We need a walk-behind glazing robot: a battery machine that grips a pane with suction cups, carries it across a site and sets it in its frame, with one person at the controls. Our customers are façade fitters and hire firms who still use four people or wait for a crane. It should handle 600 kg close in and 300 kg at full reach. Close in means the glass 0.6 m ahead of the front wheels, and full reach means 1.3 m. It should also put the centre of a 300 kg pane 2.9 m up. A typical pane is 2.5 x 1.2 m. It arrives flat or upright and goes in as portrait or landscape. The fitter needs at least 80 mm of sideways adjustment without re-parking, and final steps of 3 mm or less.

Sites are rough and wet. The chassis has to pass a 900 mm doorway (the cup frame may be set in by hand for that) and cross 12 mm sills. It must stand on a 5% slope with a full load. Keep it under 1,600 kg for trailers and goods lifts. On level ground it mustn't tip with a quarter more than the rated load. One leak, one dead pump or a power cut mustn't drop the glass. It charges overnight from a 230 V socket.

We'd build about 200 a year. It's a mid-priced machine: hire firms compare prices, but they also count breakdowns. We're a steel fabrication shop, so there's no money for moulds, casting patterns or press tools. Our press brake can't fold deep, narrow channels either.

---

## What the loads ask for

The glass hangs ahead of the front wheels, so tipping and reach settle the layout. There are two rated cases: 600 kg close in and 300 kg far out. The cups must also hold an upright pane, where only friction carries it.

## Choosing the layout

| Choice | Taken | Rejected, and why |
|---|---|---|
| Base | Three wheels with rear ballast | Legs under the load: they would stand beneath the pane and meet the wall first |
| Reach | Telescopic boom | Fixed boom: at 1.3 m ahead of the tyres, 600 kg tips with 600 × 1.45 = 870 kg m, about all that the machine can restore |
| Grip | Six 300 mm cups, to become eight of 400 mm | Four cups: friction margin only 1.1 |
| Head tilt | Cylinder, rocker and link | Cylinder straight on the head: over 180° its lever falls to zero |
| Side shift | Chassis slides on its front axle | Carriage at the head: every 60 mm of added depth costs 600 × 0.06 = 36 kg m |

## Keeping the rear wheel down

Twelve 30 mm steel plates of 26 kg hang on two bars through the column's foot, six on each side. They give 311 kg about 1.2 m behind the front axle, or some 370 kg m. I estimate 915 kg m restoring against 547 tipping with 600 kg and the telescope in. Without the plates, the machine would be at balance.

600 kg is allowed only for the first 140 mm of the 760 mm stroke. A switch in the boom wall sees the inner tube over that length. A load limiter reads the lift cylinder's pressures and the boom's angle, and bars moves that add reach.

Folding outriggers are spread when a rated load goes high. As they may be forgotten, the limiter bars that lift until a switch in each arm's stop sees the arm spread. The switches don't see the lock pins, but if an unpinned arm swings back, the limiter bars the lift again. That doesn't help a load which is already high, so each lock pin needs a switch too, which isn't in the model yet. Folded, their castors hang 15 mm off the floor.

## Boom and column

The column is two 12 mm cheeks with webs between them, 96 mm wide. The boom's side plates straddle it on a 40 mm pin.

The outer boom is 100 × 140 × 6 tube and the inner one 80 × 120 × 6. The inner tube is worst off at the boom's mouth, with 600 kg at the end of its band: 5.89 kN × 1.14 m = 6.7 kN m. On a 68 cm³ section that is about 99 MPa from the glass alone, against 355.

With the boom level, the glass stands 0.73 m ahead of the tyres retracted and 1.49 m extended. At 53° and full stroke, the tilt pin is 1,300 + 2,400 sin 53° + 50 cos 53° = 3,247 mm up. An upright pane's centre hangs up to 165 mm lower, at 3.08 m.

## What each axis needs and gets

Oil is at 160 bar.

| Axis | Needs | Gets |
|---|---|---|
| Lift, 80 mm bore | 13.6 kN m from the glass; the arm adds under 4 | 80 kN on 374 to 475 mm: 30 to 38 kN m |
| Telescope, 50 mm bore | About 13 kN, estimated | 31 kN out, 16 back |
| Tilt, 70 mm bore | 600 × 9.81 × 0.525 = 3.1 kN m, about 3.4 with the frame | 5.6 kN m; toward the two ends it falls to 2.0 against 1.1, and to 3.2 against 2.7 |
| Side shift, 40 mm bore | About 6 kN, estimated | 20 kN out, 14 back |
| Travel | 2,000 kg up 5%, with 2% rolling drag: 1.4 kN, or 172 N m | 117 N m rated, 290 peak, so only short climbs |
| Steering, swing, rotation | A hand | Rolling bearings or bronze bushes |

The telescope's rod is 35 mm thick. Extended to 1,824 mm between pins, and taken as bare rod all the way, it buckles at 46 kN, against the cylinder's push of 31.

Swing and rotation lock with 20 mm index pins. With the head swung a quarter turn and the cups facing down, the glass puts 5.89 × 313 / 75 = 24.6 kN on the swing's index pin. A floating dog stops rotation at half a turn each way, so the hoses can't wind up.

The holding valves keep lift, telescope and tilt in place. A proportional regulator feeds all the cylinders. At a tenth of full flow the telescope creeps at 5 mm/s.

## Holding the glass

At −60 kPa, a cup with a 264 mm inner lip pulls 3.28 kN. With friction of 0.5 on dry glass, six cups hold 9.85 kN against 5.89, a margin of 1.67. The trade asks for 2, and on building sites from each circuit alone. So each circuit must have four 400 mm cups: with a 364 mm inner lip they hold 4 × 6.24 × 0.5 = 12.5 kN, a margin of 2.1, to be proved by a pull test. I estimate 30 kg more at the head, which costs 30 × 1.6 = 48 kg m at full reach. Wet glass grips less, so it must be wiped dry under the cups. The cups alternate between two circuits, each with its own pump, check valve, tank, gauge and hand valve. A siren has its own 9 V cell in the control box: without it, a power cut would silence the alarm. At the siren's 60 mA the cell's 500 mAh last 500 / 60 = 8 h, and it is changed every year.

The cups sit on three cross arms on one spine and cover 1,464 × 1,010 mm, inside the typical pane. The eight bigger ones need a fourth arm, and at least 4 × 400 = 1,600 mm by 1,010 + 100 = 1,110 mm, which the pane also has.

## Making 200 a year

| Pieces | Material | Process, and what it asks |
|---|---|---|
| Chassis, column, boom parts, head | S355 | Laser or plasma plate and sawn tube, welded; pin holes reamed in line afterwards |
| Hood lid, nose, control box | DC01 sheet | Laser-cut, rolled or folded, with simple bends |
| Tiller arm | S355 sheet | One folded angle with a side and front welded on, since a channel is too deep to fold |
| Ballast | S235 | Plasma-cut, all twelve alike |
| Most pivot pins, front axle | Hardened shafting | Turned, ground, chromed |
| Axle, guide and boom bushes | Phosphor bronze | Turned, pressed in |
| Boom pads | Bronze at the mouth's sides and top, acetal at the tail and for the shoe under the mouth | Pads turned, and shimmed to suit rolled tube; shoe sawn |
| Cup frame | Zinc-coated S355 | Sawn and drilled tube in sleeves |
| Valve and hose blocks | Aluminium | Sawn, drilled, tapped |

Nothing needs a mould or a pattern. Bought in are the drive wheel with its motor and brake, front wheels, cylinders, power unit, valves, cups, pumps, batteries and tiller head.

## Hoses and cables

The vacuum runs in rigid tubes along the boom's right side and crosses the telescope in coils. The tilt cylinder's oil hoses run in clamps on the left. The drive motor's leads make a loop below the ballast, which gives slack for 90° of steering each way, and then pass up through a gland in the neck. The outrigger switches' leads cross the tray's edge and enter the hood's sides through glued bushes.

## Assembly and service

1. Weld, bore and paint the chassis; press in its bushes.
2. Fit the axle, wheels, outriggers and steering.
3. Fit the lift cylinder and its foot pin, then the power unit, gear panel and batteries, which would block that pin.
4. Hang the ballast plate by plate.
5. Mount the assembled boom, then the tilt linkage.
6. Fit the control box, valves and hood lid, and last the head with its cup frame.

Four screws free the lid, and the batteries lift straight out once their clamps, which carry the vacuum tanks, are off. Grease nipples feed the axle, guide, boom pin and rotation bearing.

## Check against the brief

| Target | Verdict |
|---|---|
| 600 kg, 0.6 m ahead | Reach met, 0.73 m. Load missed with six cups, which carry 250 kg on a building site; to be tested with eight of 400 mm |
| 300 kg, 1.3 m ahead | Reach met, 1.49 m. Load missed with six cups, for the same reason; to be tested with eight of 400 mm |
| Pane centre at 2.9 m | Met, 3.08 m |
| 2.5 × 1.2 m panes, flat or upright, portrait or landscape | Met for upright panes, and for flat ones up to 300 kg, which it reaches on the floor at full stroke. Missed for heavier flat ones on the floor: close in, they must lie about 0.5 m up to clear the machine's nose. Can they come on trestles that high? |
| 80 mm sideways | Travel met, 100 mm in all, 50 each way. That the pane stays parallel to its frame isn't shown: see the chassis's turn under the weak spots |
| Steps of 3 mm | To be tested; 1 to 2 mm expected |
| 900 mm doorway | Met: 820 mm over the outrigger lugs, 860 with both castors swivelled out. The frame needs its spine upright, arms centred and cups at the inner holes, and is then 880 mm: tight. The 400 mm cups keep to that if the inner holes move 50 mm inward |
| 12 mm sill | Clearance met, 15 mm under the castors. Climbing missed without ramps: with 600 kg held, the front wheels carry about 1,700 kg and need 1,700 × 9.81 × 0.43 = 7.2 kN from a standstill, against 2.3 at peak torque. So full-width ramps, 400 mm long, come with it for both sides of the sill: at 3% it needs 2,000 × 9.81 × (0.03 + 0.02) = 0.98 kN. On its 300 kg the rear wheel must then grip at 0.98 / 2.94 = 0.33, to be tested in the wet |
| Rough ground | Missed with 600 kg held: any 12 mm step stops it from a standstill, as the sill does. A stronger motor would only spin the rear wheel, which carries 300 kg. Can boards be laid along the way, or must the front wheels be driven too? |
| Full load on 5% | Missed in the wet, where it needs the front brakes; on a dry floor to be tested, about 7% expected, telescope in |
| Under 1,600 kg | Met, 1,400 kg; that leaves 200 for the new cups and brakes |
| A quarter over the rating | To be tested; lowest margin about 1.4 with six cups, and up to 48 / 492 = 0.1 less with the eight bigger ones |
| One failure mustn't drop the glass | To be tested at 300 kg; with one circuit lost, the margin is 1.67 on dry glass. Missed at 600 if a circuit leaks: three cups hold 4.9 kN in friction against 5.9; four of 400 mm would hold 12.5. A power cut stops both pumps, and only the check valves and tanks then keep the vacuum: how long they do must be measured against the time it takes to lower the glass by the lift valve's knob |
| Overnight charge | To be tested; 120 Ah at 18 A is 6.7 h before the final stage |
| Mid price | Not costed; the bought units have to be quoted and the shop's hours counted for 200 a year |
| Few breakdowns | Not shown; the welds' fatigue and the bushes' wear have to be worked out, then proved by an endurance run |

Weak spots:
- Only the rear wheel is braked, and the load lifts it, so tyre grip sets the slope. Loads should face uphill, but a mistake there could let it roll away, so spring-applied shoes must press on both front tyres, as the wheels have no room for drums. To hold 5% alone, each needs 2,000 × 9.81 × 0.05 / 2 = 0.49 kN, to be tested in the wet, and for a stop that doesn't pitch the load forward.
- The limiter can't bar the hand swing. An overweight pane picked up with the head swung aside and then swung straight leaves a margin of about 1.25 at full reach, and under 1.2 with the heavier cups. So the limiter must be given a switch that sees the head straight, and a lower limit for when it isn't.
- If the braked rear wheel doesn't scrub, a 50 mm side shift also turns the chassis by 2.1°. Across a 2.5 m pane that is 2,500 × sin 2.1° = 92 mm out of line, and the swing locks only every 45°, so it needs a fine adjuster that is still to be designed.
- Where a site demands that one circuit holds with the full margin, the rating with six cups is 4,920 / (2 × 9.81) = 250 kg.
- The control box's vents are open slots, so they need a folded rain hood, and how the box then stands driving rain is to be tested.

To the buyer: the model below has neither the eight 400 mm cups nor the front brakes. It also lacks the switches for the lock pins and the straight head, the swing's fine adjuster and the vents' rain hood. Hold its release until all of these are in. For the cups, the fourth arm's place, the setting holes and the hose runs have to be worked out; for the brakes, the shoes' springs, their release and a mount that slides with the axle. The sill's ramps aren't drawn yet either, and must be ready by the first delivery.

design.py (build123d, millimetres) builds the pieces and their assembly, and ends with product, the parts list, where each made piece names the folder of its shop programs. Its other words: bodies: what moves as one, the first standing still; joins: how the copies of a body hold; joints: a tree, each at 0 in the pose drawn; stops: copies that meet at the end of a range; loops: pins that close a linkage; followers: pushed along until they touch; rolls: how it runs on the floor; cables: drawn only; order: each copy with the way it comes from, and how far; show: about six seconds of the product at work; along: threaded on before the wire is fixed; carries: the load of its use; yearly: how many are made in a year; spec: the ratings, loads, sizes and flows of such a product; drives: what moves each axis; tools: tool points with their payload. Part 1 of 7:

FILE: design.py
"""Glazing robot: a walk-behind, counterbalanced, hydraulic glass lifter with six vacuum cups.

x points forward from the steering axis, y to the left, z up from the floor.
"""
from functools import cache
from math import acos, asin, atan2, cos, degrees, dist, hypot, radians, sin, tan

from build123d import *


# ---------------------------------------------------------------- sizes
# Fits and threads
RUN = 0.05  # a pin's running clearance, off the pin
SEAL_GRIP = 0.3  # a rubber-covered seal's press allowance, ISO 6194
PRESS, CLOSING = 0.06, 0.05  # a bronze bush's interference, and what its bore loses when it is pressed in
SEAT_FIT, LIGHT_FIT = 0.03, 0.01  # a bearing ring's interference, and that of one which a nut draws
CHAMFER = 0.8
G14, G14_PITCH, G14_CORE = 13.16, 1.337, 11.8  # ISO 228 G1/4
PORT_THREAD, PORT_STUD = 10, 8
PITCH = {3: 0.5, 4: 0.7, 5: 0.8, 6: 1, 8: 1.25, 10: 1.5, 12: 1.75, 16: 2, 24: 3}
CIRCLIPS = {20: (19, 1.2, 2), 25: (23.9, 1.2, 1.7), 30: (28.6, 1.5, 3)}  # DIN 471: groove, thickness, land
PIN_SHIMS, PIN_SHIM = {20: 28, 25: 35, 30: 42}, 1  # DIN 988, under each circlip; 0.1 to 2 thick, to suit the rolled plate and tube
RELIEFS = {16: (13, 3), 24: (19.6, 4.5)}  # DIN 76 root, and a width of 1.5 pitches
WASHER_LAND = 2.5
END_PLAY, FORK_PLAY, EYE_PLAY, SLEEVE_PLAY = PIN_SHIM + 0.25, 1, 3, 1
WELD_PLAY, SIDE_PLAY = 0.3, 0.5
NIPPLE, NIPPLE_THREAD, GREASE_WAY, GREASE_HOLE = 8, 8, 6.8, 4  # DIN 3405 flush nipples

# Tray
TRAY_BOTTOM, TRAY_TOP, TRAY_REAR, TRAY_FRONT, TRAY_HALF = 105, 205, 457, 1155, 330
TRAY_SWEEP = 15.5
RIM, LEDGE, LEDGE_HALF, LEDGE_REAR = 20, 8, 255, 470
FLOOR, FRONT_BEAM = 60, 60
FLOOR_TOP, TRAY_HIGH, TRAY_INSIDE = TRAY_BOTTOM + FLOOR, TRAY_TOP - TRAY_BOTTOM, TRAY_HALF - RIM

# Neck, column and keel: two cheeks with webs between them
COLUMN_HALF, CHEEK, WEB = 48, 12, 10
GAP_HALF = COLUMN_HALF - CHEEK
NECK_REAR, NECK_BOTTOM, NECK_TOP = -108, 318, 501
PIVOT = (78, 1300)
COLUMN_CROWN, COLUMN_REAR_TOP, COLUMN_FRONT_TOP = 88, (-45, 1300), (200, 1300)
COLUMN_REAR_FOOT, COLUMN_FRONT_FOOT = (126, NECK_TOP), (455, 292)
HEEL_TOP, HEEL_BOTTOM = (207, NECK_BOTTOM), (282, TRAY_BOTTOM)
LIFT_FOOT, KEEL_FRONT = (679, 250), 800
COLUMN_DUCT, DUCT_D, DUCT_BORE, LEAD_HOLE, LEAD_BORE = (215, 900), 44, 40, 14, 8  # cable ways, and the bores of their grommets
NECK_DUCT, NECK_GLAND, NECK_GLAND_HIGH, NECK_GLAND_CIRCLE = (HEEL_TOP[0] - DUCT_D, 0), 40, 30, 18  # M40 x 1.5
COLUMN_FRONT_WEB = (270, 1020)  # from and to, up the front edge; cables pass under it
HATCH, HATCH_SHEET, HATCH_SCREWS = (8, 165), 2, [(s, y) for s in (22, 151) for y in (-24, 24)]
HATCH_HOLE, HATCH_WINDOW, COLUMN_SCREWS = (125, 0), (100, 40), [(208, 0), (592, 0)]
PIVOT_PIN, PIVOT_BUSH, PIVOT_BOSS, PIVOT_BUSH_LONG, PIVOT_FLANGE = 40, 48, 80, 30, 1.7

# Hood
HOOD_TAPER, HOOD_LEAN, HOOD_SIDE, HOOD_BACK, SKIN = 5.5, 15.5, 6, 10, 2
LID_EDGE = [(338, 624), (780, 559), (1222, 412)]
LID_BEVEL, SKIRT, LID_SLOT, LID_SLOT_HALF = (0, 68, 80), 36, 690, 60
LID_SCREWS = [(380, 598), (1188, 406)]
NOSE_CROWN, NOSE_BEVEL = [(1222, 492), (1370, 412), (1450, 295)], (70, 68, 55)
NOSE_BOTTOM, NOSE_WINDOW, NOSE_PLATE, NOSE_PLATE_TOP = 295, 1205, 6, 332
MAINS_AT, MAINS_WINDOW, MAINS_SCREWS, EARTH_AT = (282, 250), (27.5, 31.5), 36, (282,
    170)  # IEC 60320 C14 inlet and earth screw, in the left rear wall
HOSE_WINDOW = (140, 385, 124, 44, 20)  # y, height up the wall, width, height, corner

# Counterweights
WEIGHT, WEIGHTS, WEIGHT_BAR = 30, 6, 30
WEIGHT_TOP = 478
WEIGHT_OUTLINE = [(-105, 274, 35), (228, 274, 20), (298, 222, 20), (444, 222, 15), (373, WEIGHT_TOP, 15), (-105, WEIGHT_TOP, 35)]
WEIGHT_BARS = [(127, 373), (272, 373)]
WEIGHT_HALF = COLUMN_HALF + WEIGHTS * WEIGHT
HANDLE_X, HANDLE_SPAN, HANDLE_HIGH, HANDLE_ROD, HANDLE_BEND = 122, 125, 31, 10, 11
WEIGHT_CAP, WEIGHT_DRAW = (40, 10), 5  # the bars end short, so that the caps clamp the plates

# Front axle and side shift. With the rated load swung, shifted and reached out as far as the limiter allows, one 1500 kg wheel carries about 1200 kg.
# That is 84 MPa in its stub, and about 165 in the fillet.
AXLE, AXLE_D, SHIFT = (1357, 150), 60, 50
STUB_D, STUB_FILLET = 50, 2.5
TRACK_HALF, TYRE_D, TYRE_WIDE, TYRE_LUGS, RIM_D = 405, 300, 95, 18, 165
GUIDE, GUIDE_D = (1250, 178), 30
BRACKET_Y, BRACKET, BRACKET_BOTTOM, BRACKET_TOP = 163, 45, 95, 235
AXLE_BUSH, GUIDE_BUSH, WIPER = 72, 38, (70, 5)
GREASE_WAYS = [(x, z - d / 2 + 4 - BRACKET_BOTTOM) for (x, z), d in ((AXLE, AXLE_BUSH), (GUIDE, GUIDE_BUSH))]  # x and depth, from below
YOKE_Y, YOKE, YOKE_ROUND = 270, 20, 46
WHEEL_BEARING = (50, 90, 20)  # 6210
HUB_WASHER, HUB_WALL, WHEEL_RIB, WHEEL_RIBS = (25, 60, 8), 7, 6, 6  # the washer is DIN 6340
HUB_START, HUB_LONG = YOKE_Y + YOKE + 4, 70
SEAT_END, AXLE_THREAD = HUB_START + HUB_LONG - 1, 41
SHIFT_X, SHIFT_Z, SHIFT_BASE_Y, SHIFT_PLATE, SHIFT_EYE = 1235, 265, 20, 15, 54
SHIFT_ROD_Y, SHIFT_PIN, SHIFT_GRIP = -YOKE_Y - YOKE / 2, 20, 2 * SHIFT_PLATE + SHIFT_EYE + EYE_PLAY
SHIFT_PLATES, SHIFT_LEG = (SHIFT_X, SHIFT_X + SHIFT_GRIP - SHIFT_PLATE), 35  # a fork at each end of the cylinder

# Outriggers. Empty, the machine stands to 15 degrees with them folded; with the rated load raised high, they are spread.
# The castors clear a 13 mm door sill. For a ramp's crest the arms are unpinned and put back castor up, which leaves 95 mm under the machine.
# Leaning on a spread arm, the machine with its rated load puts 660 kg on the 900 kg castor, and 830 with the head swung.
# The hinge pin then takes 36 kN at each lug, 180 MPa in bearing, and the solid root about 260 MPa beside the pin.
OUTRIGGER_X, OUTRIGGER_OFF, OUTRIGGER_Z, OUTRIGGER_TUBE, OUTRIGGER_WALL = 975, 32, 121, 50, 5
OUTRIGGER_LONG, OUTRIGGER_LUG, OUTRIGGER_PLAY = 315, 10, 0.5
OUTRIGGER_ROOT, OUTRIGGER_TAIL, OUTRIGGER_SPIGOT, OUTRIGGER_VENT = 55, 28, (39, 15, 4), (-100, 4)  # the spigot's side, length and corner
HINGE_PIN, LOCK_PIN, DROP_PIN, LOCK_RADIUS = 20, 14, 95, 32
# The stop's thickness, width and the height that is milled back for its switch; its distance from the hinge; the lead's hole in the hood's side
OUTRIGGER_STOP, OUTRIGGER_STOP_Y, SWITCH_HOLE = (12, 24, 24), 30, (925, 235)
CASTOR_ARM, CASTOR_PLATE, CASTOR_D, CASTOR_TRAIL, CASTOR_LIFT = 269, (100, 10), 75, 30, 15
CASTOR_WIDE, CASTOR_SHEET, CASTOR_HEAD = 40, 4, 12
CASTOR_SCREWS = [(x, y) for x in (-36, 36) for y in (-25, 25)]

DRIVE_D, DRIVE_WIDE, MOTOR_D, MOTOR_END, BRAKE_END = 250, 80, 120, 128, 155
LEG_Y, LEG, MOTOR_CIRCLE, BRIDGE_Z, BRIDGE = 46, 20, 142, 254, 16
BRAKE_CIRCLE, STEER_SEAT_END, STEER_THREAD_END = 94, NECK_TOP - 4, NECK_TOP + 13
LOWER_BEARING, STEER_BEARING, STEER_SEAL = (50, 80, 20), (35, 62, 18), (60, 80, 8)  # 32010 below, 32007 above
STEER_MOUTH, STEER_COLLAR, STEER_WAIST, STEER_TOP, STEER_TOP_D = 278, 94, 44, 620, 30
STEER_STUB, STEER_SHOULDER = STEER_SEAL[0], STEER_MOUTH + STEER_SEAL[2] + 1
STEER_WAIST_Z = (STEER_SHOULDER + LOWER_BEARING[2] + 2, NECK_TOP - STEER_BEARING[2] - 4)
STEER_STOP, STEER_STOP_D, STEER_STOP_ROOT = (-92, -32), 14, 24
BELLOWS_D, BELLOWS_FOLDS = 116, 5
CRANK, CRANK_BOTTOM, CRANK_TOP, CRANK_PIN, CRANK_PIN_Z = 70, 560, 672, 12, 585
CRANK_REAR, CRANK_FRONT = -52, 42
CRANK_OUTLINE = [(-140, 605, 4), (CRANK_REAR, 605, 6), (CRANK_REAR, CRANK_BOTTOM, 4), (CRANK_FRONT, CRANK_BOTTOM, 4), (CRANK_FRONT, 602, 8), (-11, 654, 30),
                 (-50, CRANK_TOP, 30), (-140, CRANK_TOP, 4)]

# Tiller; its own sizes are x forward and z up the arm from the pivot
TILLER_PIVOT, TILLER_LEAN, TILLER_DOWN, TILLER_PIN = (-95, 720), 12, 60, 20
TILLER_HALF, TILLER_SHEET, TILLER_BACK, TILLER_TOP, TILLER_EYE, TILLER_TOP_FRONT = 30, 3, -48, 500, 36, 8
TILLER_WEB_START, TILLER_FRONT_START, TILLER_LUG = 40, 25, 10  # the arm is welded from three sheets
GAS_FOOT, GAS_TOP, GAS_PIN, TILLER_LEAD = (-33, -28), (-6, 250), 8, (110, 8)
TILLER_LOBE, SENSOR_ANGLE, SENSOR_GAP = (54, 129, 169), 105, 2  # radius, from and to: it travels with the tiller 12 to 52 degrees down
TILLER_SWITCH_SCREWS, TILLER_HEAD_SCREWS, TONGUE_SCREW, KEY_AT, KEY_DEEP = [(-10, 71), (13, 62)], (347, 439), (-6, 367), 295, 40
GRIP_CENTRE, GRIP_SLOPE = (-402, 1343), 22
GRIP_ROWS = [(-52, 40, -16, 16), (-36, 76, -43, 43), (0, 90, -60, 58), (45, 96, -62, 69), (90, 98, -55, 71), (135, 90, -50, 63), (180, 74, -50, 47),
             (214, 56, -44, 12)]  # x, width, bottom, top

# Boom; x along it and z above the pivot
BOOM_ANGLE, LIFT_RANGE = 4, (-24, 49)
LIFT_STROKE, LIFT_RESERVE = 575, 5  # the limiter stops the piston 5 short of each end, so that it never rests there
BOOM_HIGH, BOOM_WIDE, BOOM_WALL, BOOM_CORNER, BOOM_Z = 140, 100, 6, 12, 173
BOOM_REAR, BOOM_FRONT, TAIL, TAIL_SHEET = -112, 1135, 33, 3
BOOM_TOP, BOOM_HALF = BOOM_Z + BOOM_HIGH / 2, BOOM_WIDE / 2
LUG = 12
LUG_HALF = BOOM_HALF + LUG
LIFT_EYE, REACH_FOOT, REACH_EYE = (474, -27), (149, 36), (1563, 36)
COLLAR, COLLAR_BOTTOM, COLLAR_TOP = (1110, 1194), 58, 8
SHOE_X, SHOE_PIN, SHOE, SHOE_SCREW = 1164, 30, (56, 50, 99), (21, -17)
MOUTH_PAD_X, MOUTH_PAD_D, TAIL_PAD_D, TAIL_PAD_PEG, PAD_PLAY, SHIM = 1168, 44, 50, 20, 0.2, 1  # shims of 0.5 to 2 set the play
KEEPER_SCREW, KEEPER = (46, 14), 6
BLOCKS, BLOCK, PIPE_PITCH, PIPE_D = [(168, 170), (1140, 170)], (58, 56, 25), 30, 10
HOSE_CLAMP, HOSE_PITCH = (30, 53, 26), 29  # DIN 3015-3 size 2, on the boom's left
FITTING_LONG, FITTING_SOCKET = 24, 12
BOOM_SENSOR, BOOM_SENSOR_SCREWS = (320, BOOM_Z - 40), [(-28, 0), (28, 0)]  # the inclinometer, on the left wall

# Inner boom and nose, in the boom's coordinates as drawn
REACH_OUT, REACH_STROKE = 350, 760
INNER_HIGH, INNER_WIDE, INNER_TAIL, INNER_END, INNER_MITRE = 120, 80, 245, 1664, 28
INNER_HALF, INNER_BOTTOM = INNER_WIDE / 2, BOOM_Z - INNER_HIGH / 2
TAIL_PADS = (285, 350)
REACH_BAND = 140  # the reach switch sees the inner boom for this much of the stroke, and only then may 600 kg be lifted
REACH_SWITCH = (INNER_TAIL - REACH_OUT + REACH_BAND, BOOM_Z + 47)  # in the boom's left wall, above the cheek
REACH_SWITCH_D, REACH_SWITCH_LONG = 12, 45  # M12 x 1
REACH_SWITCH_DEEP = BOOM_HALF - INNER_HALF - SENSOR_GAP
OUTRIGGER_SWITCH_DEEP = OUTRIGGER_STOP[0] - SENSOR_GAP
GOOSE_TIE, GOOSE_TIE_X, GOOSE_TIE_VENT = 90, 1656, 6  # a square tube between the goose necks
INNER_CAP_X, INNER_CAP_PLAY = 1622, 0.5  # a plate in the inner tube's mouth
TILT_PIN, TILT_FOOT, ROCKER_TOP, LINK_END = (1990, 50), (1160, 338), (1835, 324), (2080, 125)
ROCKER_PIN = (1780, 40)
TILT_ANGLE, TILT_RANGE = 33, (-90, 90)
LINK_PLATE, LINK_GAP, LINK_WIDE, LINK_BOW = 12, 9.5, 58, 33
ROCKER_GAP = LINK_GAP + LINK_PLATE + FORK_PLAY
ROCKER_HALF = ROCKER_GAP + LINK_PLATE
ROCKER_LONG, LINK_LONG = dist(ROCKER_PIN, ROCKER_TOP), dist(ROCKER_TOP, LINK_END)
MAIN_PIN, MAIN_BUSH, MAIN_FLANGE, SMALL_PIN, SMALL_BUSH = 30, 36, 5, 25, 28  # bushes that need no grease
TILT_EYE = 40

# Head; x from the tilt pin toward the pane
CARRIER_FRONT, SWING_X, EAR, EAR_REAR = 112, 212, 25, 60
# Swung a quarter turn with the cups facing down, the rated load puts 26 kN on the swing's index pin: 240 MPa in bending.
CLEVIS_GAP, CLEVIS_ROUND, SWING_INDEX, INDEX_HOLE, INDEX_PLAY, PLUNGER_THREAD = 33, 97, 75, 20, 0.2, 30
EAR_Z = CLEVIS_GAP + LINK_PLATE + MAIN_FLANGE + SIDE_PLAY
DISC_D, DISC, SWING_DISC, TURN_INDEX, TURN_STEPS, SPINDLE_ROOT = 250, 15, 21, 100, 8, 36
THRUST_BEARING, SPINDLE_BEARING, SPINDLE_RACE = (120, 155, 6), (30, 47, 5.75), 2.75  # DIN 5405 needle thrust bearings with their washers
THRUST, THRUST_RACE = THRUST_BEARING[2], 1
# Both discs are faced after welding. A lip seal in the index disc and a cap over the small bearing keep grit out and grease in.
SPOT_FACE, SPINDLE_CAP, TURN_NIPPLE = (56, 1), (25, 54, 4), (-52, 0)
SEAL_GROOVE, SEAL_LIP, SEAL_SQUEEZE = (157, 165, 3), 169, 0.4  # inside, outside and depth
SPINDLE_BUSH = SWING_DISC - SPOT_FACE[1]
# A pin in the index disc pushes a dog to the end of its slot in the swing disc, so that the frame turns a full half turn each way and no further
DOG_ANGLE, DOG_SHANK, DOG_HEAD, TURN_STOP, TURN_STOP_OUT = 112.5, 20, 28, (12, 20), 5
DOG_SWING = 2 * degrees(asin((DOG_HEAD + TURN_STOP[0]) / 4 / TURN_INDEX))

CUP_FACE, ARM_X, FRAME_TUBE, FRAME_WALL, FRAME_CORNER = 520, 400, 50, 5, 6
SLEEVE, SLEEVE_WALL, SLEEVE_CORNER = 60, 4, 8  # EN 10219, with the inside weld bead removed
SLEEVE_LONG, HUB_SLEEVE_LONG, HUB_PIN, HUB_PIN_GRIP, HUB_PIN_Y = 70, 230, 10, 65, 90
CROSS_SLEEVE_LONG, CLAMP_KNOB_LONG = 120, 20
SPINE_X = ARM_X + SLEEVE_PLAY - SLEEVE
TURN_DISC_X = SPINE_X - SLEEVE / 2 - DISC
SWING_DISC_X = TURN_DISC_X - THRUST - SWING_DISC
SPINE_STEP, ARM_STEP, SETTING_HOLE, KNOB, KNOB_LONG = 95, 65, 10.5, 10, 60
SPINE_LONG, ARM_LONG, ARM_Y, ARM_Z, CUP_Z, END_SCREW = 1710, 850, 630, -ARM_STEP, 355, 15
CUP_D, CUP_PLATE_D, CUP_PORT, STEM_D, STEM_THREAD, STEM_GUIDE = 300, 244, 72, 20, 16, 36
PLUNGER_LONG, PLUNGER_PULL, CUP_SQUEEZE = EAR + MAIN_FLANGE, 17, 2.5
PLUNGER_RING = PLUNGER_LONG - SWING_DISC
CUP_OFFSET = (SLEEVE + STEM_GUIDE) / 2
CUP_SPRING = {"wire": 3, "outer": 28, "active_coils": 3.5, "free_length": 34, "fitted_length": 30}
CUP_HUB_X = ARM_X + SLEEVE / 2 + CUP_SPRING["fitted_length"]
SPLITTER_Y, SPLITTER, SPLITTER_PITCH = 205, (120, 40, 30), 27
PANE, PANE_Z = (2550, 1220, 10), -165

# Vacuum box, hand valves and gauges; they stand clear of the upright tiller at full lock
BOX_X, BOX_Y, BOX_Z, BOX_SHEET, BOX_LIP = (60, 314), (-72, -236), (640, 1072), 3, 40
BOX_POSTS, POST_D = [(150, 680), (255, 680), (130, 1035), (230, 1035)], 25
DOOR_SHEET, DOOR_SCREWS = 2, [(x, z) for x in (BOX_X[0] + 31, BOX_X[1] - 31) for z in (BOX_Z[0] + 14, BOX_Z[1] - 14)]
STOP_AT, LAMP_AT, SELECTOR_AT, PANEL_HOLE = (-96, 940), (-152, 940), (-118, 906), 22.5  # IEC 60947-5-1 22 mm devices
SIREN_AT, SIREN_DEEP = (-96, 790), 28  # it faces the operator
DISPLAY_AT, DISPLAY_PITCH, DISPLAY, DISPLAY_SCREWS = (-146, 814), 66, 34, 128
VENTS_AT, VENT, VENT_PITCH, VENTS = (-150, 975), (70, 6), 14, 7  # in the front wall, for the pumps' air
BOX_HOSE_HOLES = [(104, -182), (124, -182)]
FOOT = 5  # the mounting flange of pumps, filters and switchgear
PUMPS, PUMP_SCREWS = [(232, 742), (232, 832)], [(-22, -38), (22, 38)]
FILTERS, FILTER_SCREW, FILTER_PORT = [(124, 730), (124, 850)], 38, (0, -28, 17)
BOARD_AT, BOARD, BOARD_HOLES, BOARD_POST = (187, 975), (150, 90), [(x, y) for x in (-70, 70) for y in (-40, 40)], 8
BOARD_PLUGS = {"supply": (-58, -35), "selector": (-58, -14), "red pump": (-19, -35), "blue pump": (15, -35), "red switch": (-14, 5.5), "blue switch": (20, 5.5),
               "monitor": (34, 0), "lamp": (38, -35), "limiter": (48, 0), "siren": (60.5, -31), "cell": (62, 18)}
CELL_AT, CELL, CELL_FLANGE, CELL_SCREWS = (203, 668), (58, 32, 24), (76, 32, 3), (-33, 33)  # the siren's own, below the pumps
STAND_X, STAND_LONG, STAND_Y, STAND_HIGH = 208, 104, -164, 71
STAND_SCREWS, MANIFOLD_SCREWS, MANIFOLD_SCREW_Y = (-30, 30), (-14, 14), 14
MANIFOLD, MANIFOLD_BORE, MANIFOLD_Z, GAUGE_X, GAUGE_Y, INLET_X, GAUGE_D = (148, 60, 36), -12, 15, 43, 16, 16, 68  # G1/4 ports
VALVE_BORE, VALVE_DEEP, EXHAUST_X, EXHAUST_D, VALVE_PULL = 11, 64, 58, 5, 12  # the cartridges' cavity and stroke
ELBOW_HIGH, VALVE_HIGH, ELBOW_OUT = 14, 16, 15

# Valve bank and its guard, on the left of the column
VALVE_PLATE_X, VALVE_PLATE_Z, VALVE_PLATE = (49, 260), (660, 992), 10
VALVE_SCREWS = [(x, z) for x in (85, 185) for z in (672, 790)]
BANK_X, BANK_Z, BANK_Y, BANK_FOOT, BANK_END = (45, 170), (684, 742), COLUMN_HALF + VALVE_PLATE, 11, 216
SECTIONS = [84 + 34 * k for k in range(4)]
MAGNET = 8  # the pendant hangs on the guard
GUARD_X, GUARD_Z, GUARD_SHEET, GUARD_SCREWS = (46, 176), (826, 978), 3, [(150, 846), (150, 900)]
GUARD_REAR_SCREW = (COLUMN_HALF + VALVE_PLATE / 2, 947)
LIMITER_AT, LIMITER, LIMITER_SCREWS = (230, 745), (54, 100, 50), [(0, -58), (0, 58)]  # the load limiter
REGULATOR_AT = (185, 713)  # y and z of the flow regulator, on the bank's front

# Under the hood
BATTERY, BATTERY_AT, BATTERY_POST = (407, 173, 215), (682, 153), (176, 60)
BATTERY_STOP, BATTERY_PLAY, CLAMP, CLAMP_RODS = (60, 15, 20), 3.5, 6, [(790, 58), (580, 247)]
TANK_D, TANK_WALL, TANK_LONG, TANK_END, TANK_AXIS = 102, 3, 230, 10, 56
PANEL_X = BATTERY_AT[0] + BATTERY[0] / 2 + BATTERY_PLAY  # the gear panel is the batteries' front stop
PANEL_HALF, PANEL_TOP, PANEL_SHEET, PANEL_FOOT = 250, 562, 6, 48
PANEL_SCREWS, PANEL_WINDOW = [(PANEL_X + 30, y) for y in (-238, -58, 58, 238)], (0, 410, 94, 60, 22)
CONTROLLER_AT, CONTROLLER_SCREWS = (-145, 440), [(-70, -52), (70, 52)]
CHARGER_AT, CHARGER_SCREWS = (145, 440), [(-70, -62), (70, 62)]
CONTACTOR_AT, FUSE_AT, GEAR_SCREWS = (0, 475), (0, 535), [(-34, 0), (34, 0)]  # between the batteries, which lift straight out
POWER_AT, POWER_SCREWS = (1018, FLOOR_TOP + 90), [(x, y) for x in (-63, 63) for y in (-25, 25)]

# Cylinders: bore, outside, rod, barrel length, first room, piston, pin, eye diameter
# The telescope's rod, fully out, buckles at 46 kN; the relief valve gives 31.
LIFT_RAM = dict(bore=80, outer=95, rod=50, long=771, first=100, piston=50, pin=MAIN_PIN, eye=60)
REACH_RAM = dict(bore=50, outer=60, rod=35, long=922, first=60, piston=40, pin=SMALL_PIN, eye=48)
TILT_RAM = dict(bore=70, outer=78, rod=32, long=425, first=42, piston=30, pin=SMALL_PIN, eye=48)
SHIFT_RAM = dict(bore=40, outer=50, rod=22, long=190, first=40, piston=25, pin=SHIFT_PIN, eye=40)
GAS_RAM = dict(bore=16, outer=19, rod=8, long=160, first=70, piston=10, pin=GAS_PIN, eye=16)


# ---------------------------------------------------------------- sums
def turned(point, angle, about=(0, 0)):
    """A point of the side view, turned anticlockwise about another."""
    x, y, a = point[0] - about[0], point[1] - about[1], radians(angle)
    return about[0] + x * cos(a) - y * sin(a), about[1] + x * sin(a) + y * cos(a)


def polar(radius, angle, about=(0, 0)):
    return about[0] + radius * cos(radians(angle)), about[1] + radius * sin(radians(angle))


def heading(a, b):
    return degrees(atan2(b[1] - a[1], b[0] - a[0]))


def tray_back(y, inset=0):
    """x of the tray's swept rear face."""
    return TRAY_REAR - (TRAY_HALF - abs(y)) * tan(radians(TRAY_SWEEP)) + inset / cos(radians(TRAY_SWEEP))


def hood_half(x):
    """Half the hood's outside width."""
    return TRAY_HALF - (x - TRAY_REAR) * tan(radians(HOOD_TAPER))


def hood_rear(z):
    """x of the hood's leaning rear face."""
    return TRAY_REAR - (z - TRAY_TOP) * tan(radians(HOOD_LEAN))


def on_hood_side(x, z):
    return (x - TRAY_REAR) / cos(radians(HOOD_TAPER)), z


def lift_eye(lift=0):
    return turned((PIVOT[0] + LIFT_EYE[0], PIVOT[1] + LIFT_EYE[1]), BOOM_ANGLE + lift, PIVOT)


def rocker_top(tilt):
    """Where the rocker's tip stands when the head is tilted up by that angle."""
    end = turned(LINK_END, tilt, TILT_PIN)
    span = dist(ROCKER_PIN, end)
    return polar(ROCKER_LONG, heading(ROCKER_PIN, end) + degrees(acos((ROCKER_LONG**2 + span**2 - LINK_LONG**2) / (2 * ROCKER_LONG * span))), ROCKER_PIN)


def gas_top(down=0):
    return turned(GAS_TOP, TILLER_LEAN + down)


# Each cylinder between its pins: shortest, as drawn, longest
LIFT_SPAN = [dist(LIFT_FOOT, lift_eye(a)) for a in (LIFT_RANGE[0], 0, LIFT_RANGE[1])]
LIFT_ENDS = [LIFT_SPAN[0] - LIFT_RESERVE, LIFT_SPAN[1], LIFT_SPAN[0] - LIFT_RESERVE + LIFT_STROKE]
REACH_SPAN = [dist(REACH_FOOT, REACH_EYE) + s for s in (-REACH_OUT, 0, REACH_STROKE - REACH_OUT)]
TILT_SPAN = [dist(TILT_FOOT, rocker_top(a)) for a in (TILT_RANGE[1], 0, TILT_RANGE[0])]
SHIFT_SPAN = [SHIFT_BASE_Y - SHIFT_ROD_Y + s for s in (-SHIFT, 0, SHIFT)]
GAS_SPAN = [dist(GAS_FOOT, gas_top(a)) for a in (TILLER_DOWN, 0, 0)]
TILLER_FRONT_LEAN = heading((TILLER_EYE, 0), (TILLER_TOP_FRONT, TILLER_TOP)) - 90


# ---------------------------------------------------------------- places
def at(point, way=(0, 0, 1), x=None):
    """A place whose z points that way."""
    return Location(Plane(origin=point, z_dir=way, x_dir=x))


def upright(y, point=(0, 0), angle=0):
    """A plate drawn in the side view; its thickness runs from y toward the right."""
    return Pos(point[0], y, point[1]) * Rot(90, 0, 0) * Rot(0, 0, angle)


def pair(inner, thickness, point=(0, 0), angle=0):
    """The right and the left of two like plates."""
    return [upright(-inner, point, angle), upright(inner + thickness, point, angle)]


def outward(point, half):
    """Right and left places on a cross axis, with z pointing away from the middle."""
    return [at((point[0], s * half, point[1]), (0, s, 0), (1, 0, 0)) for s in (-1, 1)]


def inward(point, half, x=(1, 0, 0)):
    return [at((point[0], s * half, point[1]), (0, -s, 0), x) for s in (-1, 1)]


def web(a, b):
    """A strip that lies along the side-view line from a to b; its thickness is on the line's left."""
    return Pos(a[0], 0, a[1]) * Rot(0, -heading(a, b), 0)


def ram(a, b):
    """A cylinder from pin a toward pin b."""
    return Pos(a[0], 0, a[1]) * Rot(0, 90 - heading(a, b), 0)


def clips(point, grip):
    """Where a pin's two circlips sit."""
    return outward(point, grip / 2 + END_PLAY + 0.05)


X, Y, UP, BACK, RIGHT, DOWN = (1, 0, 0), (0, 1, 0), (0, 0, 1), (-1, 0, 0), (0, -1, 0), (0, 0, -1)
SIDES, FLIPS = (-1, 1), (Rot(180, 0, 0), Location())  # right, left
BOOM = Pos(PIVOT[0], 0, PIVOT[1]) * Rot(0, -BOOM_ANGLE, 0)
HEAD = BOOM * Pos(TILT_PIN[0], 0, TILT_PIN[1]) * Rot(0, TILT_ANGLE, 0)
TILLER = Pos(TILLER_PIVOT[0], 0, TILLER_PIVOT[1]) * Rot(0, -TILLER_LEAN, 0)
TILLER_FRONT = TILLER * Pos(TILLER_EYE, 0, 0) * Rot(0, -90 - TILLER_FRONT_LEAN, 0)
GRIP = Pos(GRIP_CENTRE[0], 0, GRIP_CENTRE[1]) * Rot(0, GRIP_SLOPE, 0)
COLUMN_BACK = web(COLUMN_REAR_FOOT, COLUMN_REAR_TOP)
HOOD_WALL = Pos(TRAY_REAR, 0, TRAY_TOP) * Rot(0, -HOOD_LEAN, 0) * Location(Plane.YZ)
BOX_WALL = upright(BOX_Y[0] - BOX_SHEET)
MANIFOLD_PLACE = Pos(STAND_X, STAND_Y + MANIFOLD[1] / 2 - 4, BOX_Z[1] + STAND_HIGH)
SHIFT_PLACE = at((SHIFT_X + SHIFT_GRIP / 2, SHIFT_BASE_Y, SHIFT_Z), (0, -1, 0), (0, 0, -1))
GAS_PLACE = Pos(TILLER_PIVOT[0], 0, TILLER_PIVOT[1]) * ram(gas_top(), GAS_FOOT)
DRIVE = upright(0, (0, DRIVE_D / 2))
MOTOR_PLUG = DRIVE * Rot(0, 0, 162) * at((MOTOR_D / 2, 0, 88), (1, 0, 0), (0, 1, 0))
MOTOR_GLAND = DRIVE * Rot(0, 0, 162) * at((MOTOR_D / 2, 0, 114), X, Y)
HOOD_SIDES = [Pos(TRAY_REAR, s * TRAY_HALF, 0) * Rot(0, 0, -s * HOOD_TAPER) for s in SIDES]
HUBS = outward(AXLE, HUB_START)
OUTRIGGERS = [Pos(OUTRIGGER_X, s * (TRAY_HALF + OUTRIGGER_OFF), OUTRIGGER_Z) for s in (-1, 1)]
CASTORS = [o * Pos(-CASTOR_ARM, 0, -CASTOR_PLATE[1]) for o in OUTRIGGERS]
PIN_TOP = OUTRIGGER_TUBE + OUTRIGGER_PLAY + OUTRIGGER_LUG
OUTRIGGER_SWITCHES = [o * at((OUTRIGGER_TUBE / 2 + OUTRIGGER_STOP[0], s * OUTRIGGER_STOP_Y, OUTRIGGER_TUBE / 2), X) for o, s in zip(OUTRIGGERS, SIDES)]
SWITCH_PORTS = [h * outward(on_hood_side(*SWITCH_HOLE), 0)[k] for k, h in enumerate(HOOD_SIDES)]
TANKS = [at((BATTERY_AT[0], s * BATTERY_AT[1], FLOOR_TOP + BATTERY[2] + CLAMP + TANK_AXIS), (1, 0, 0), (0, 1, 0)) for s in (-1, 1)]
ARMS = [(-ARM_Y, 1), (0, -1), (ARM_Y, -1)]  # y of each cross arm, and the side that its cups stand on
HOLDERS = [(y, side, ARM_Z + z) for y, side in ARMS for z in (-CUP_Z, CUP_Z)]
STEMS = [HEAD * at((0, y + side * CUP_OFFSET, z), (1, 0, 0), (0, side, 0)) for y, side, z in HOLDERS]
SLEEVES = [HEAD * p * Pos(SLEEVE_PLAY, 0, 0) for p in (  # z along the tube, x toward the knob, whose screw passes a setting hole and presses the tube on the far wall
    *[at((SPINE_X, y, 0), (0, 1, 0), (0, 0, 1)) for y in (-ARM_Y, ARM_Y)],
    *[at((ARM_X, y, 0), *((UP, Y) if y >= 0 else (DOWN, RIGHT))) for y, _ in ARMS],
    *[at((ARM_X, y, z), (0, 0, 1), (-1, 0, 0)) for y, _, z in HOLDERS],
)]
SHORT_SLEEVES, CROSS_SLEEVES = SLEEVES[:2] + SLEEVES[5:], SLEEVES[2:5]
CLAMP_KNOBS = [p * at((0, -FRAME_TUBE / 2, 0), RIGHT) for p in CROSS_SLEEVES]  # on each arm's front face
SPLITTERS = [HEAD * Pos(SPINE_X, s * SPLITTER_Y, FRAME_TUBE / 2) * Rot(0, 0, 90 * s) for s in (-1, 1)]
PLUNGERS = [HEAD * at((SWING_X - SWING_INDEX, 0, EAR_Z + EAR), (0, 0, 1), (1, -1, 0)), HEAD * at((SWING_DISC_X - PLUNGER_RING, 0, -TURN_INDEX), BACK, DOWN)]
BLOCK_PORTS = [[BOOM * at((x + s * BLOCK[0] / 2, -LUG_HALF - BLOCK[2] / 2, z + dz), (s, 0, 0)) for dz in (PIPE_PITCH / 2, -PIPE_PITCH / 2)] for x, z in BLOCKS
               for s in (-1, 1)]
INLETS = [MANIFOLD_PLACE * at((s * INLET_X, -MANIFOLD[1] / 2, MANIFOLD_Z), (0, -1, 0)) for s in (-1, 1)]
OUTLETS = [MANIFOLD_PLACE * at((s * GAUGE_X, MANIFOLD[1] / 2, MANIFOLD_Z), Y, UP) for s in SIDES]
SLIDE_VALVES = [MANIFOLD_PLACE * at((s * MANIFOLD[0] / 2, MANIFOLD_BORE, MANIFOLD_Z), (s, 0, 0), UP) for s in SIDES]
SENSE_HOLES = [(STAND_X + s * GAUGE_X, OUTLETS[0].position.Y + ELBOW_HIGH) for s in SIDES]
PUMP_SWITCHES = [BOX_WALL * Pos(*p) * at(FILTER_PORT, RIGHT) for p in FILTERS]
TANK_PORTS = [t * at((0, 0, -TANK_LONG / 2 - TANK_END), (0, 0, -1)) for t in TANKS]
SPLITTER_INLETS = [p * at((-SPLITTER[0] / 2, 0, SPLITTER[2] / 2 - 3), (-1, 0, 0), (0, s, 0)) for p, s in zip(SPLITTERS, SIDES)]
CUP_VALVES = [p * Pos(SPLITTER_PITCH * k, 0, SPLITTER[2]) * Rot(0, 0, -90 * s) for p, s in zip(SPLITTERS, SIDES) for k in (-1, 0, 1)]
CUP_ELBOWS = [s * at((CUP_PORT, 0, CUP_FACE - 30), (0, 0, -1), (1, 0, 0)) for s in STEMS]


# ---------------------------------------------------------------- features
BASE = (Align.CENTER, Align.CENTER, Align.MIN)


def outline(points, mode=Mode.ADD):
    """A polygon in the open sketch; a third number rounds that corner."""
    if sum(a[0] * b[1] - b[0] * a[1] for a, b in zip(points, [*points[1:], points[0]])) < 0:
        points = points[::-1]
    with BuildSketch() as shape:
        Polygon(*[p[:2] for p in points], align=None)
        for p in points:
            if len(p) > 2:
                fillet(shape.vertices().sort_by_distance((p[0], p[1], 0))[0], p[2])
    add(shape.sketch, mode=mode)


def belt(circles):
    """The outline that runs anticlockwise round circles (x, y, r) and corners (x, y); a negative r is a hollow."""
    circles = [(*c, 0)[:3] for c in circles]
    following = [*circles[1:], circles[0]]
    normals = [heading(a, b) - degrees(acos((a[2] - b[2]) / dist(a[:2], b[:2]))) for a, b in zip(circles, following)]
    with BuildSketch() as shape:
        with BuildLine():
            for k, (a, b) in enumerate(zip(circles, following)):
                if a[2]:
                    wrap = (normals[k] - normals[k - 1]) % 360 - (360 if a[2] < 0 else 0)
                    ThreePointArc(*[polar(a[2], normals[k - 1] + wrap * f, a) for f in (0, 0.5, 1)])
                Line(polar(a[2], normals[k], a), polar(b[2], normals[k], b))
        make_face()
    add(shape.sketch)


def folded(path, thickness):
    """The section of a sheet that lies on the left of a path, bent with an inside radius of its thickness."""
    ways = [heading(a, b) for a, b in zip(path, path[1:])]
    near, far = [path[0]], [polar(thickness, ways[0] + 90, path[0])]
    for corner, a, b in zip(path[1:], ways, ways[1:]):
        turn = (b - a + 180) % 360 - 180
        near.append((*corner, thickness * (2 if turn > 0 else 1)))
        far.append((*polar(thickness / cos(radians(turn / 2)), a + turn / 2 + 90, corner), thickness * (1 if turn > 0 else 2)))
    outline([*near, path[-1], polar(thickness, ways[-1] + 90, path[-1]), *far[::-1]])


def holes(d, spots):
    with Locations(*spots):
        Circle(d / 2, mode=Mode.SUBTRACT)


def box_tube(w, h, wall, corner):
    RectangleRounded(w, h, corner)
    RectangleRounded(w - 2 * wall, h - 2 * wall, corner - wall, mode=Mode.SUBTRACT)


def rod(d, start, way, length, mode=Mode.ADD):
    with Locations(at(start, way)):
        Cylinder(d / 2, length, align=BASE, mode=mode)


def block(xs, ys, zs, mode=Mode.ADD):
    with Locations((sum(xs) / 2, sum(ys) / 2, sum(zs) / 2)):
        Box(abs(xs[1] - xs[0]), abs(ys[1] - ys[0]), abs(zs[1] - zs[0]), mode=mode)


def hexagon(flats, start, way, length, mode=Mode.ADD):
    with BuildSketch(Plane(origin=start, z_dir=way)) as shape:
        RegularPolygon(flats / 2, 6, major_radius=False)
    extrude(shape.sketch, length, mode=mode)


def spun(points, mode=Mode.ADD):
    """A profile of (radius, z) turned about z."""
    with BuildSketch(Plane.XZ) as shape:
        outline(points)
    revolve(shape.sketch, Axis.Z, mode=mode)


def through(d, start, way, length):
    rod(d, start, way, length, Mode.SUBTRACT)


def drilled(d, start, way, depth):
    """A blind hole of that full depth, with the drill's point."""
    through(d, start, way, depth)
    with Locations(at(Vector(start) + Vector(way) * depth, way)):
        Cone(d / 2, 0, 0.3 * d, align=BASE, mode=Mode.SUBTRACT)


def tapped(d, start, way, length):
    through(d, start, way, length)
    drilled(round(d - PITCH[d] + 0.001, 1), start, way, length + 3 * PITCH[d])


def port(start, way, depth):
    """A G1/4 port."""
    through(G14, start, way, PORT_THREAD)
    drilled(G14_CORE, start, way, depth)


def grease_way(start, way, depth):
    """Tapped for a nipple."""
    through(NIPPLE, start, way, NIPPLE_THREAD)
    drilled(GREASE_WAY, start, way, depth)


def sink(d):
    """The mouth of the countersink for an ISO 10642 screw."""
    return round(2.24 * d + 0.4, 2)


def countersunk(d, start, way, length):
    through(d + 1, start, way, length)
    with Locations(at(start, way)):
        Cone(sink(d) / 2, 0, sink(d) / 2, align=BASE, mode=Mode.SUBTRACT)


def sleeve(bore, outside, length, c=0.5):
    """The profile of a tube with both ends chamfered."""
    r, big = bore / 2, outside / 2
    return [(r + c, 0), (big - c, 0), (big, c), (big, length - c), (big - c, length), (r + c, length), (r, length - c), (r, c)]


def threaded_end(d, shoulder, length, land=WASHER_LAND):
    """The profile from a shoulder over a land that centres the washer, a relief and a thread to the tip; a negative length points down."""
    (root, wide), r, way = RELIEFS[d], d / 2, 1 if length > 0 else -1
    start, end, tip = shoulder + way * land, shoulder + way * (land + wide), shoulder + length
    return [*([(r, shoulder), (r, start)] if land else []), (root / 2, start), (root / 2, end), (r, end), (r, tip - way * 2), (r - 2, tip), (0, tip)]


def drum(points, way):
    """The cylinder along that way that passes through three points."""
    plane = Plane(origin=points[1], z_dir=way)
    arc = Edge.make_three_point_arc(*[Vector(p) - plane.z_dir * (Vector(p) - plane.origin).dot(plane.z_dir) for p in points])
    return Solid.make_cylinder(arc.radius, 2400, Plane(origin=arc.arc_center - plane.z_dir * 1200, z_dir=way, x_dir=arc.arc_center - plane.origin))


# ---------------------------------------------------------------- chassis
ROD_SPOTS = [(x, s * y) for s in SIDES for x, y in CLAMP_RODS]
LIMITER_HOLES = [(LIMITER_AT[0] + x, LIMITER_AT[1] + z) for x, z in LIMITER_SCREWS]
FLOOR_HOLES = [*ROD_SPOTS, *PANEL_SCREWS, *[(POWER_AT[0] + x, y) for x, y in POWER_SCREWS]]


@cache
def make_floor():
    half = [(tray_back(COLUMN_HALF, RIM), COLUMN_HALF), (tray_back(TRAY_INSIDE, RIM), TRAY_INSIDE), (TRAY_FRONT - FRONT_BEAM, TRAY_INSIDE)]
    with BuildPart() as part:
        with BuildSketch():
            outline([*half, *[(x, -y) for x, y in half[::-1]]])
        extrude(amount=FLOOR)
        for x, y in FLOOR_HOLES:
            tapped(8, (x, y, FLOOR), (0, 0, -1), 18)
    return part.part


@cache
def make_tray_side():
    with BuildPart() as part:
        with BuildSketch():
            outline([(tray_back(TRAY_INSIDE), TRAY_INSIDE), (TRAY_FRONT, TRAY_INSIDE), (TRAY_FRONT, TRAY_HALF), (TRAY_REAR, TRAY_HALF)])
        extrude(amount=TRAY_HIGH / 2, both=True)
    return part.part


@cache
def make_tray_back():
    long, skew = (TRAY_INSIDE - COLUMN_HALF) / cos(radians(TRAY_SWEEP)), RIM * tan(radians(TRAY_SWEEP))
    with BuildPart() as part:
        with BuildSketch():
            outline([(0, 0), (skew, -RIM), (long + skew, -RIM), (long, 0)])
        extrude(amount=TRAY_HIGH / 2, both=True)
    return part.part


@cache
def make_front_beam():
    with BuildPart() as part:
        Box(FRONT_BEAM, 2 * TRAY_INSIDE, TRAY_HIGH, align=(Align.MAX, Align.CENTER, Align.MIN))
    return part.part


@cache
def make_ledge():
    front = TRAY_FRONT - FRONT_BEAM
    with BuildPart() as part:
        with BuildSketch():
            outline([(tray_back(COLUMN_HALF, RIM), COLUMN_HALF), (LEDGE_REAR, COLUMN_HALF), (LEDGE_REAR, LEDGE_HALF, 10), (front, LEDGE_HALF),
                     (front, TRAY_INSIDE), (tray_back(TRAY_INSIDE, RIM), TRAY_INSIDE)])
        extrude(amount=LEDGE)
    return part.part


@cache
def make_column_cheek():
    """Neck, column and keel in one plate."""
    step, keel = tray_back(COLUMN_HALF, RIM), COLUMN_FRONT_FOOT[1] - LIFT_FOOT[1]
    with BuildPart() as part:
        with BuildSketch():
            belt([HEEL_BOTTOM, (step, TRAY_BOTTOM), (step, FLOOR_TOP), (KEEL_FRONT, FLOOR_TOP), (KEEL_FRONT, FLOOR_TOP + 30), (*LIFT_FOOT, keel),
                  COLUMN_FRONT_FOOT,
                  COLUMN_FRONT_TOP, (*PIVOT, COLUMN_CROWN), COLUMN_REAR_TOP, COLUMN_REAR_FOOT, (COLUMN_REAR_FOOT[0], NECK_TOP - WEB),
                  (NECK_REAR + WEB, NECK_TOP - WEB),
                  (NECK_REAR + WEB, NECK_BOTTOM + WEB), (HEEL_TOP[0], NECK_BOTTOM + WEB), HEEL_TOP])
            holes(PIVOT_BOSS + WELD_PLAY, [PIVOT])
            holes(MAIN_PIN, [LIFT_FOOT])
            holes(WEIGHT_BAR + 0.5, WEIGHT_BARS)
            holes(DUCT_D, [COLUMN_DUCT])
        extrude(amount=CHEEK)
    return part.part


@cache
def make_neck_deck():
    with BuildPart() as part:
        with BuildSketch():
            outline([(NECK_REAR, -COLUMN_HALF), (COLUMN_REAR_FOOT[0], -COLUMN_HALF), (COLUMN_REAR_FOOT[0], COLUMN_HALF), (NECK_REAR, COLUMN_HALF)])
            holes(2 * GAP_HALF + WELD_PLAY, [(0, 0)])
        extrude(amount=WEB)
    return part.part

@cache
def make_neck_sole():
    with BuildPart() as part:
        with BuildSketch():
            outline([(NECK_REAR, -COLUMN_HALF), (HEEL_TOP[0], -COLUMN_HALF), (HEEL_TOP[0], COLUMN_HALF), (NECK_REAR, COLUMN_HALF)])
            holes(2 * GAP_HALF + WELD_PLAY, [(0, 0)])
            holes(NECK_GLAND, [NECK_DUCT])
        extrude(amount=WEB)
    return part.part


@cache
def make_neck_end():
    with BuildPart() as part:
        Box(NECK_TOP - NECK_BOTTOM - 2 * WEB, 2 * COLUMN_HALF, WEB, align=(Align.MIN, Align.CENTER, Align.MIN))
    return part.part


@cache
def make_heel():
    with BuildPart() as part:
        Box(round(dist(HEEL_TOP, HEEL_BOTTOM)) - 4, 2 * GAP_HALF, WEB, align=(Align.MIN, Align.CENTER, Align.MIN))
    return part.part


@cache
def make_column_back():
    with BuildPart() as part:
        with BuildSketch():
            Rectangle(round(dist(COLUMN_REAR_FOOT, COLUMN_REAR_TOP)) - 12, 2 * GAP_HALF, align=(Align.MIN, Align.CENTER))
            with Locations((sum(HATCH) / 2 + 5, 0)):
                SlotOverall(*HATCH_WINDOW, mode=Mode.SUBTRACT)
            holes(5, HATCH_SCREWS + COLUMN_SCREWS)
        extrude(amount=WEB)
    return part.part


@cache
def make_column_front():
    with BuildPart() as part:
        Box(COLUMN_FRONT_WEB[1] - COLUMN_FRONT_WEB[0], 2 * GAP_HALF, WEB, align=(Align.MIN, Align.CENTER, Align.MIN))
    return part.part


@cache
def make_column_cap():
    with BuildPart() as part:
        Box(COLUMN_CROWN, 2 * GAP_HALF, WEB, align=(Align.MIN, Align.CENTER, Align.MIN))
    return part.part


@cache
def make_hatch():
    with BuildPart() as part:
        with BuildSketch():
            with Locations((sum(HATCH) / 2, 0)):
                RectangleRounded(HATCH[1] - HATCH[0], 2 * COLUMN_HALF, 4)
            holes(5.5, HATCH_SCREWS)
            holes(LEAD_HOLE, [HATCH_HOLE])
        extrude(amount=HATCH_SHEET)
    return part.part


@cache
def make_pivot_boss():
    with BuildPart() as part:
        spun(sleeve(PIVOT_BUSH, PIVOT_BOSS, 2 * COLUMN_HALF, CHAMFER))
    return part.part


@cache
def make_steering_tube():
    """The seal and the 32010 cup sit in its collar under the neck, and the 32007 cup in its top."""
    long, collar, c = NECK_TOP - STEER_MOUTH, NECK_BOTTOM - STEER_MOUTH, CHAMFER
    low, deep = (LOWER_BEARING[1] - SEAT_FIT) / 2, STEER_SHOULDER + LOWER_BEARING[2] - STEER_MOUTH
    seat, neck, wide = (STEER_BEARING[1] - SEAT_FIT) / 2, STEER_BEARING[1] / 2 - 3, STEER_BEARING[2]
    with BuildPart() as part:
        spun([(low + c, 0), (STEER_COLLAR / 2, 0), (STEER_COLLAR / 2, collar), (GAP_HALF, collar), (GAP_HALF, long), (seat + c, long), (seat, long - c),
              (seat, long - wide), (neck, long - wide), (neck, deep + 3), (GAP_HALF, deep + 3), (GAP_HALF, deep), (low, deep), (low, c)])
    return part.part


@cache
def make_steering_stop():
    """Tapered, to bear a hand's full force on the tiller."""
    long, root, tip = NECK_BOTTOM - BRIDGE_Z - 3, STEER_STOP_ROOT / 2, STEER_STOP_D / 2
    with BuildPart() as part:
        spun([(0, 0), (root, 0), (root, 10), (tip, long - BRIDGE), (tip, long - 1), (tip - 1, long), (0, long)])
    return part.part


@cache
def make_box_post():
    long = -BOX_Y[0] - COLUMN_HALF
    with BuildPart() as part:
        Cylinder(POST_D / 2, long, align=BASE)
        through(8, (0, 0, long), DOWN, long)
    return part.part


@cache
def make_valve_plate():
    with BuildPart() as part:
        with BuildSketch():
            with Locations((sum(VALVE_PLATE_X) / 2, sum(VALVE_PLATE_Z) / 2)):
                RectangleRounded(VALVE_PLATE_X[1] - VALVE_PLATE_X[0], VALVE_PLATE_Z[1] - VALVE_PLATE_Z[0], 6)
            holes(8, VALVE_SCREWS)
            holes(5, LIMITER_HOLES)
            holes(DUCT_D + 10, [COLUMN_DUCT])
        extrude(amount=VALVE_PLATE)
        tapped(5, (VALVE_PLATE_X[0], GUARD_REAR_SCREW[1], VALVE_PLATE / 2), X, 12)
    return part.part


@cache
def make_axle_bracket():
    front = NOSE_CROWN[2][0] - NOSE_PLATE
    with BuildPart() as part:
        with BuildSketch():
            outline([(TRAY_FRONT, TRAY_BOTTOM), (GUIDE[0] - 20, BRACKET_BOTTOM), (front, BRACKET_BOTTOM), (front, TRAY_TOP),
                     (SHIFT_X + SHIFT_GRIP + 8, BRACKET_TOP), (GUIDE[0] - 40, BRACKET_TOP), (TRAY_FRONT, TRAY_TOP)])
            holes(AXLE_BUSH, [AXLE])
            holes(GUIDE_BUSH, [GUIDE])
        extrude(amount=BRACKET)
        for x, depth in GREASE_WAYS:
            grease_way((x, BRACKET_BOTTOM, BRACKET / 2), Y, depth)
    return part.part


@cache
def make_shift_beam():
    with BuildPart() as part:
        with BuildSketch():
            Rectangle(2 * (BRACKET_Y + BRACKET - 8), 2 * (SHIFT_Z - BRACKET_TOP))
            holes(SHIFT_PIN, [(SHIFT_BASE_Y, 0)])
        extrude(amount=SHIFT_PLATE)
    return part.part


# ---------------------------------------------------------------- hood
def hood_form(side_view, crown, edge, bevel):
    """The room under the lid or nose: tapered in plan, with a curved crown and a curved bevel along each side."""
    ends = (TRAY_REAR - 200, NOSE_CROWN[2][0] + 50)
    with BuildPart() as form:
        with BuildSketch():
            outline([(ends[0], -hood_half(ends[0])), (ends[1], -hood_half(ends[1])), (ends[1], hood_half(ends[1])), (ends[0], hood_half(ends[0]))])
        extrude(amount=800)
        with BuildSketch(Plane.XZ):
            outline(side_view)
        extrude(amount=400, both=True, mode=Mode.INTERSECT)
        add(drum([(x, 0, z) for x, z in crown], (0, 1, 0)), mode=Mode.INTERSECT)
        for s in (-1, 1):
            add(drum([(x, s * hood_half(x), z) for x, z in edge], (bevel[0], -s * bevel[1], bevel[2])), mode=Mode.INTERSECT)
        block((0, LID_SLOT), (-LID_SLOT_HALF, LID_SLOT_HALF), (0, 800), Mode.SUBTRACT)
    return form.part


@cache
def lid_form():
    front = LID_EDGE[2][0]
    return hood_form([(hood_rear(300), 300), (front, 300), (front, 750), (hood_rear(750), 750)], [(x, z + LID_BEVEL[2]) for x, z in LID_EDGE],
                     LID_EDGE, LID_BEVEL)


@cache
def nose_form():
    rear = LID_EDGE[2][0] + 2
    return hood_form([(rear, NOSE_BOTTOM), (1480, NOSE_BOTTOM), (1480, 600), (rear, 600)], NOSE_CROWN,
                     [(x - NOSE_BEVEL[0], z - NOSE_BEVEL[2]) for x, z in NOSE_CROWN], NOSE_BEVEL)


def curved_face(form, side):
    """0: the right bevel, 1: the crown, 2: the left bevel."""
    return form.faces().filter_by(GeomType.CYLINDER).sort_by(Axis.Y)[side]
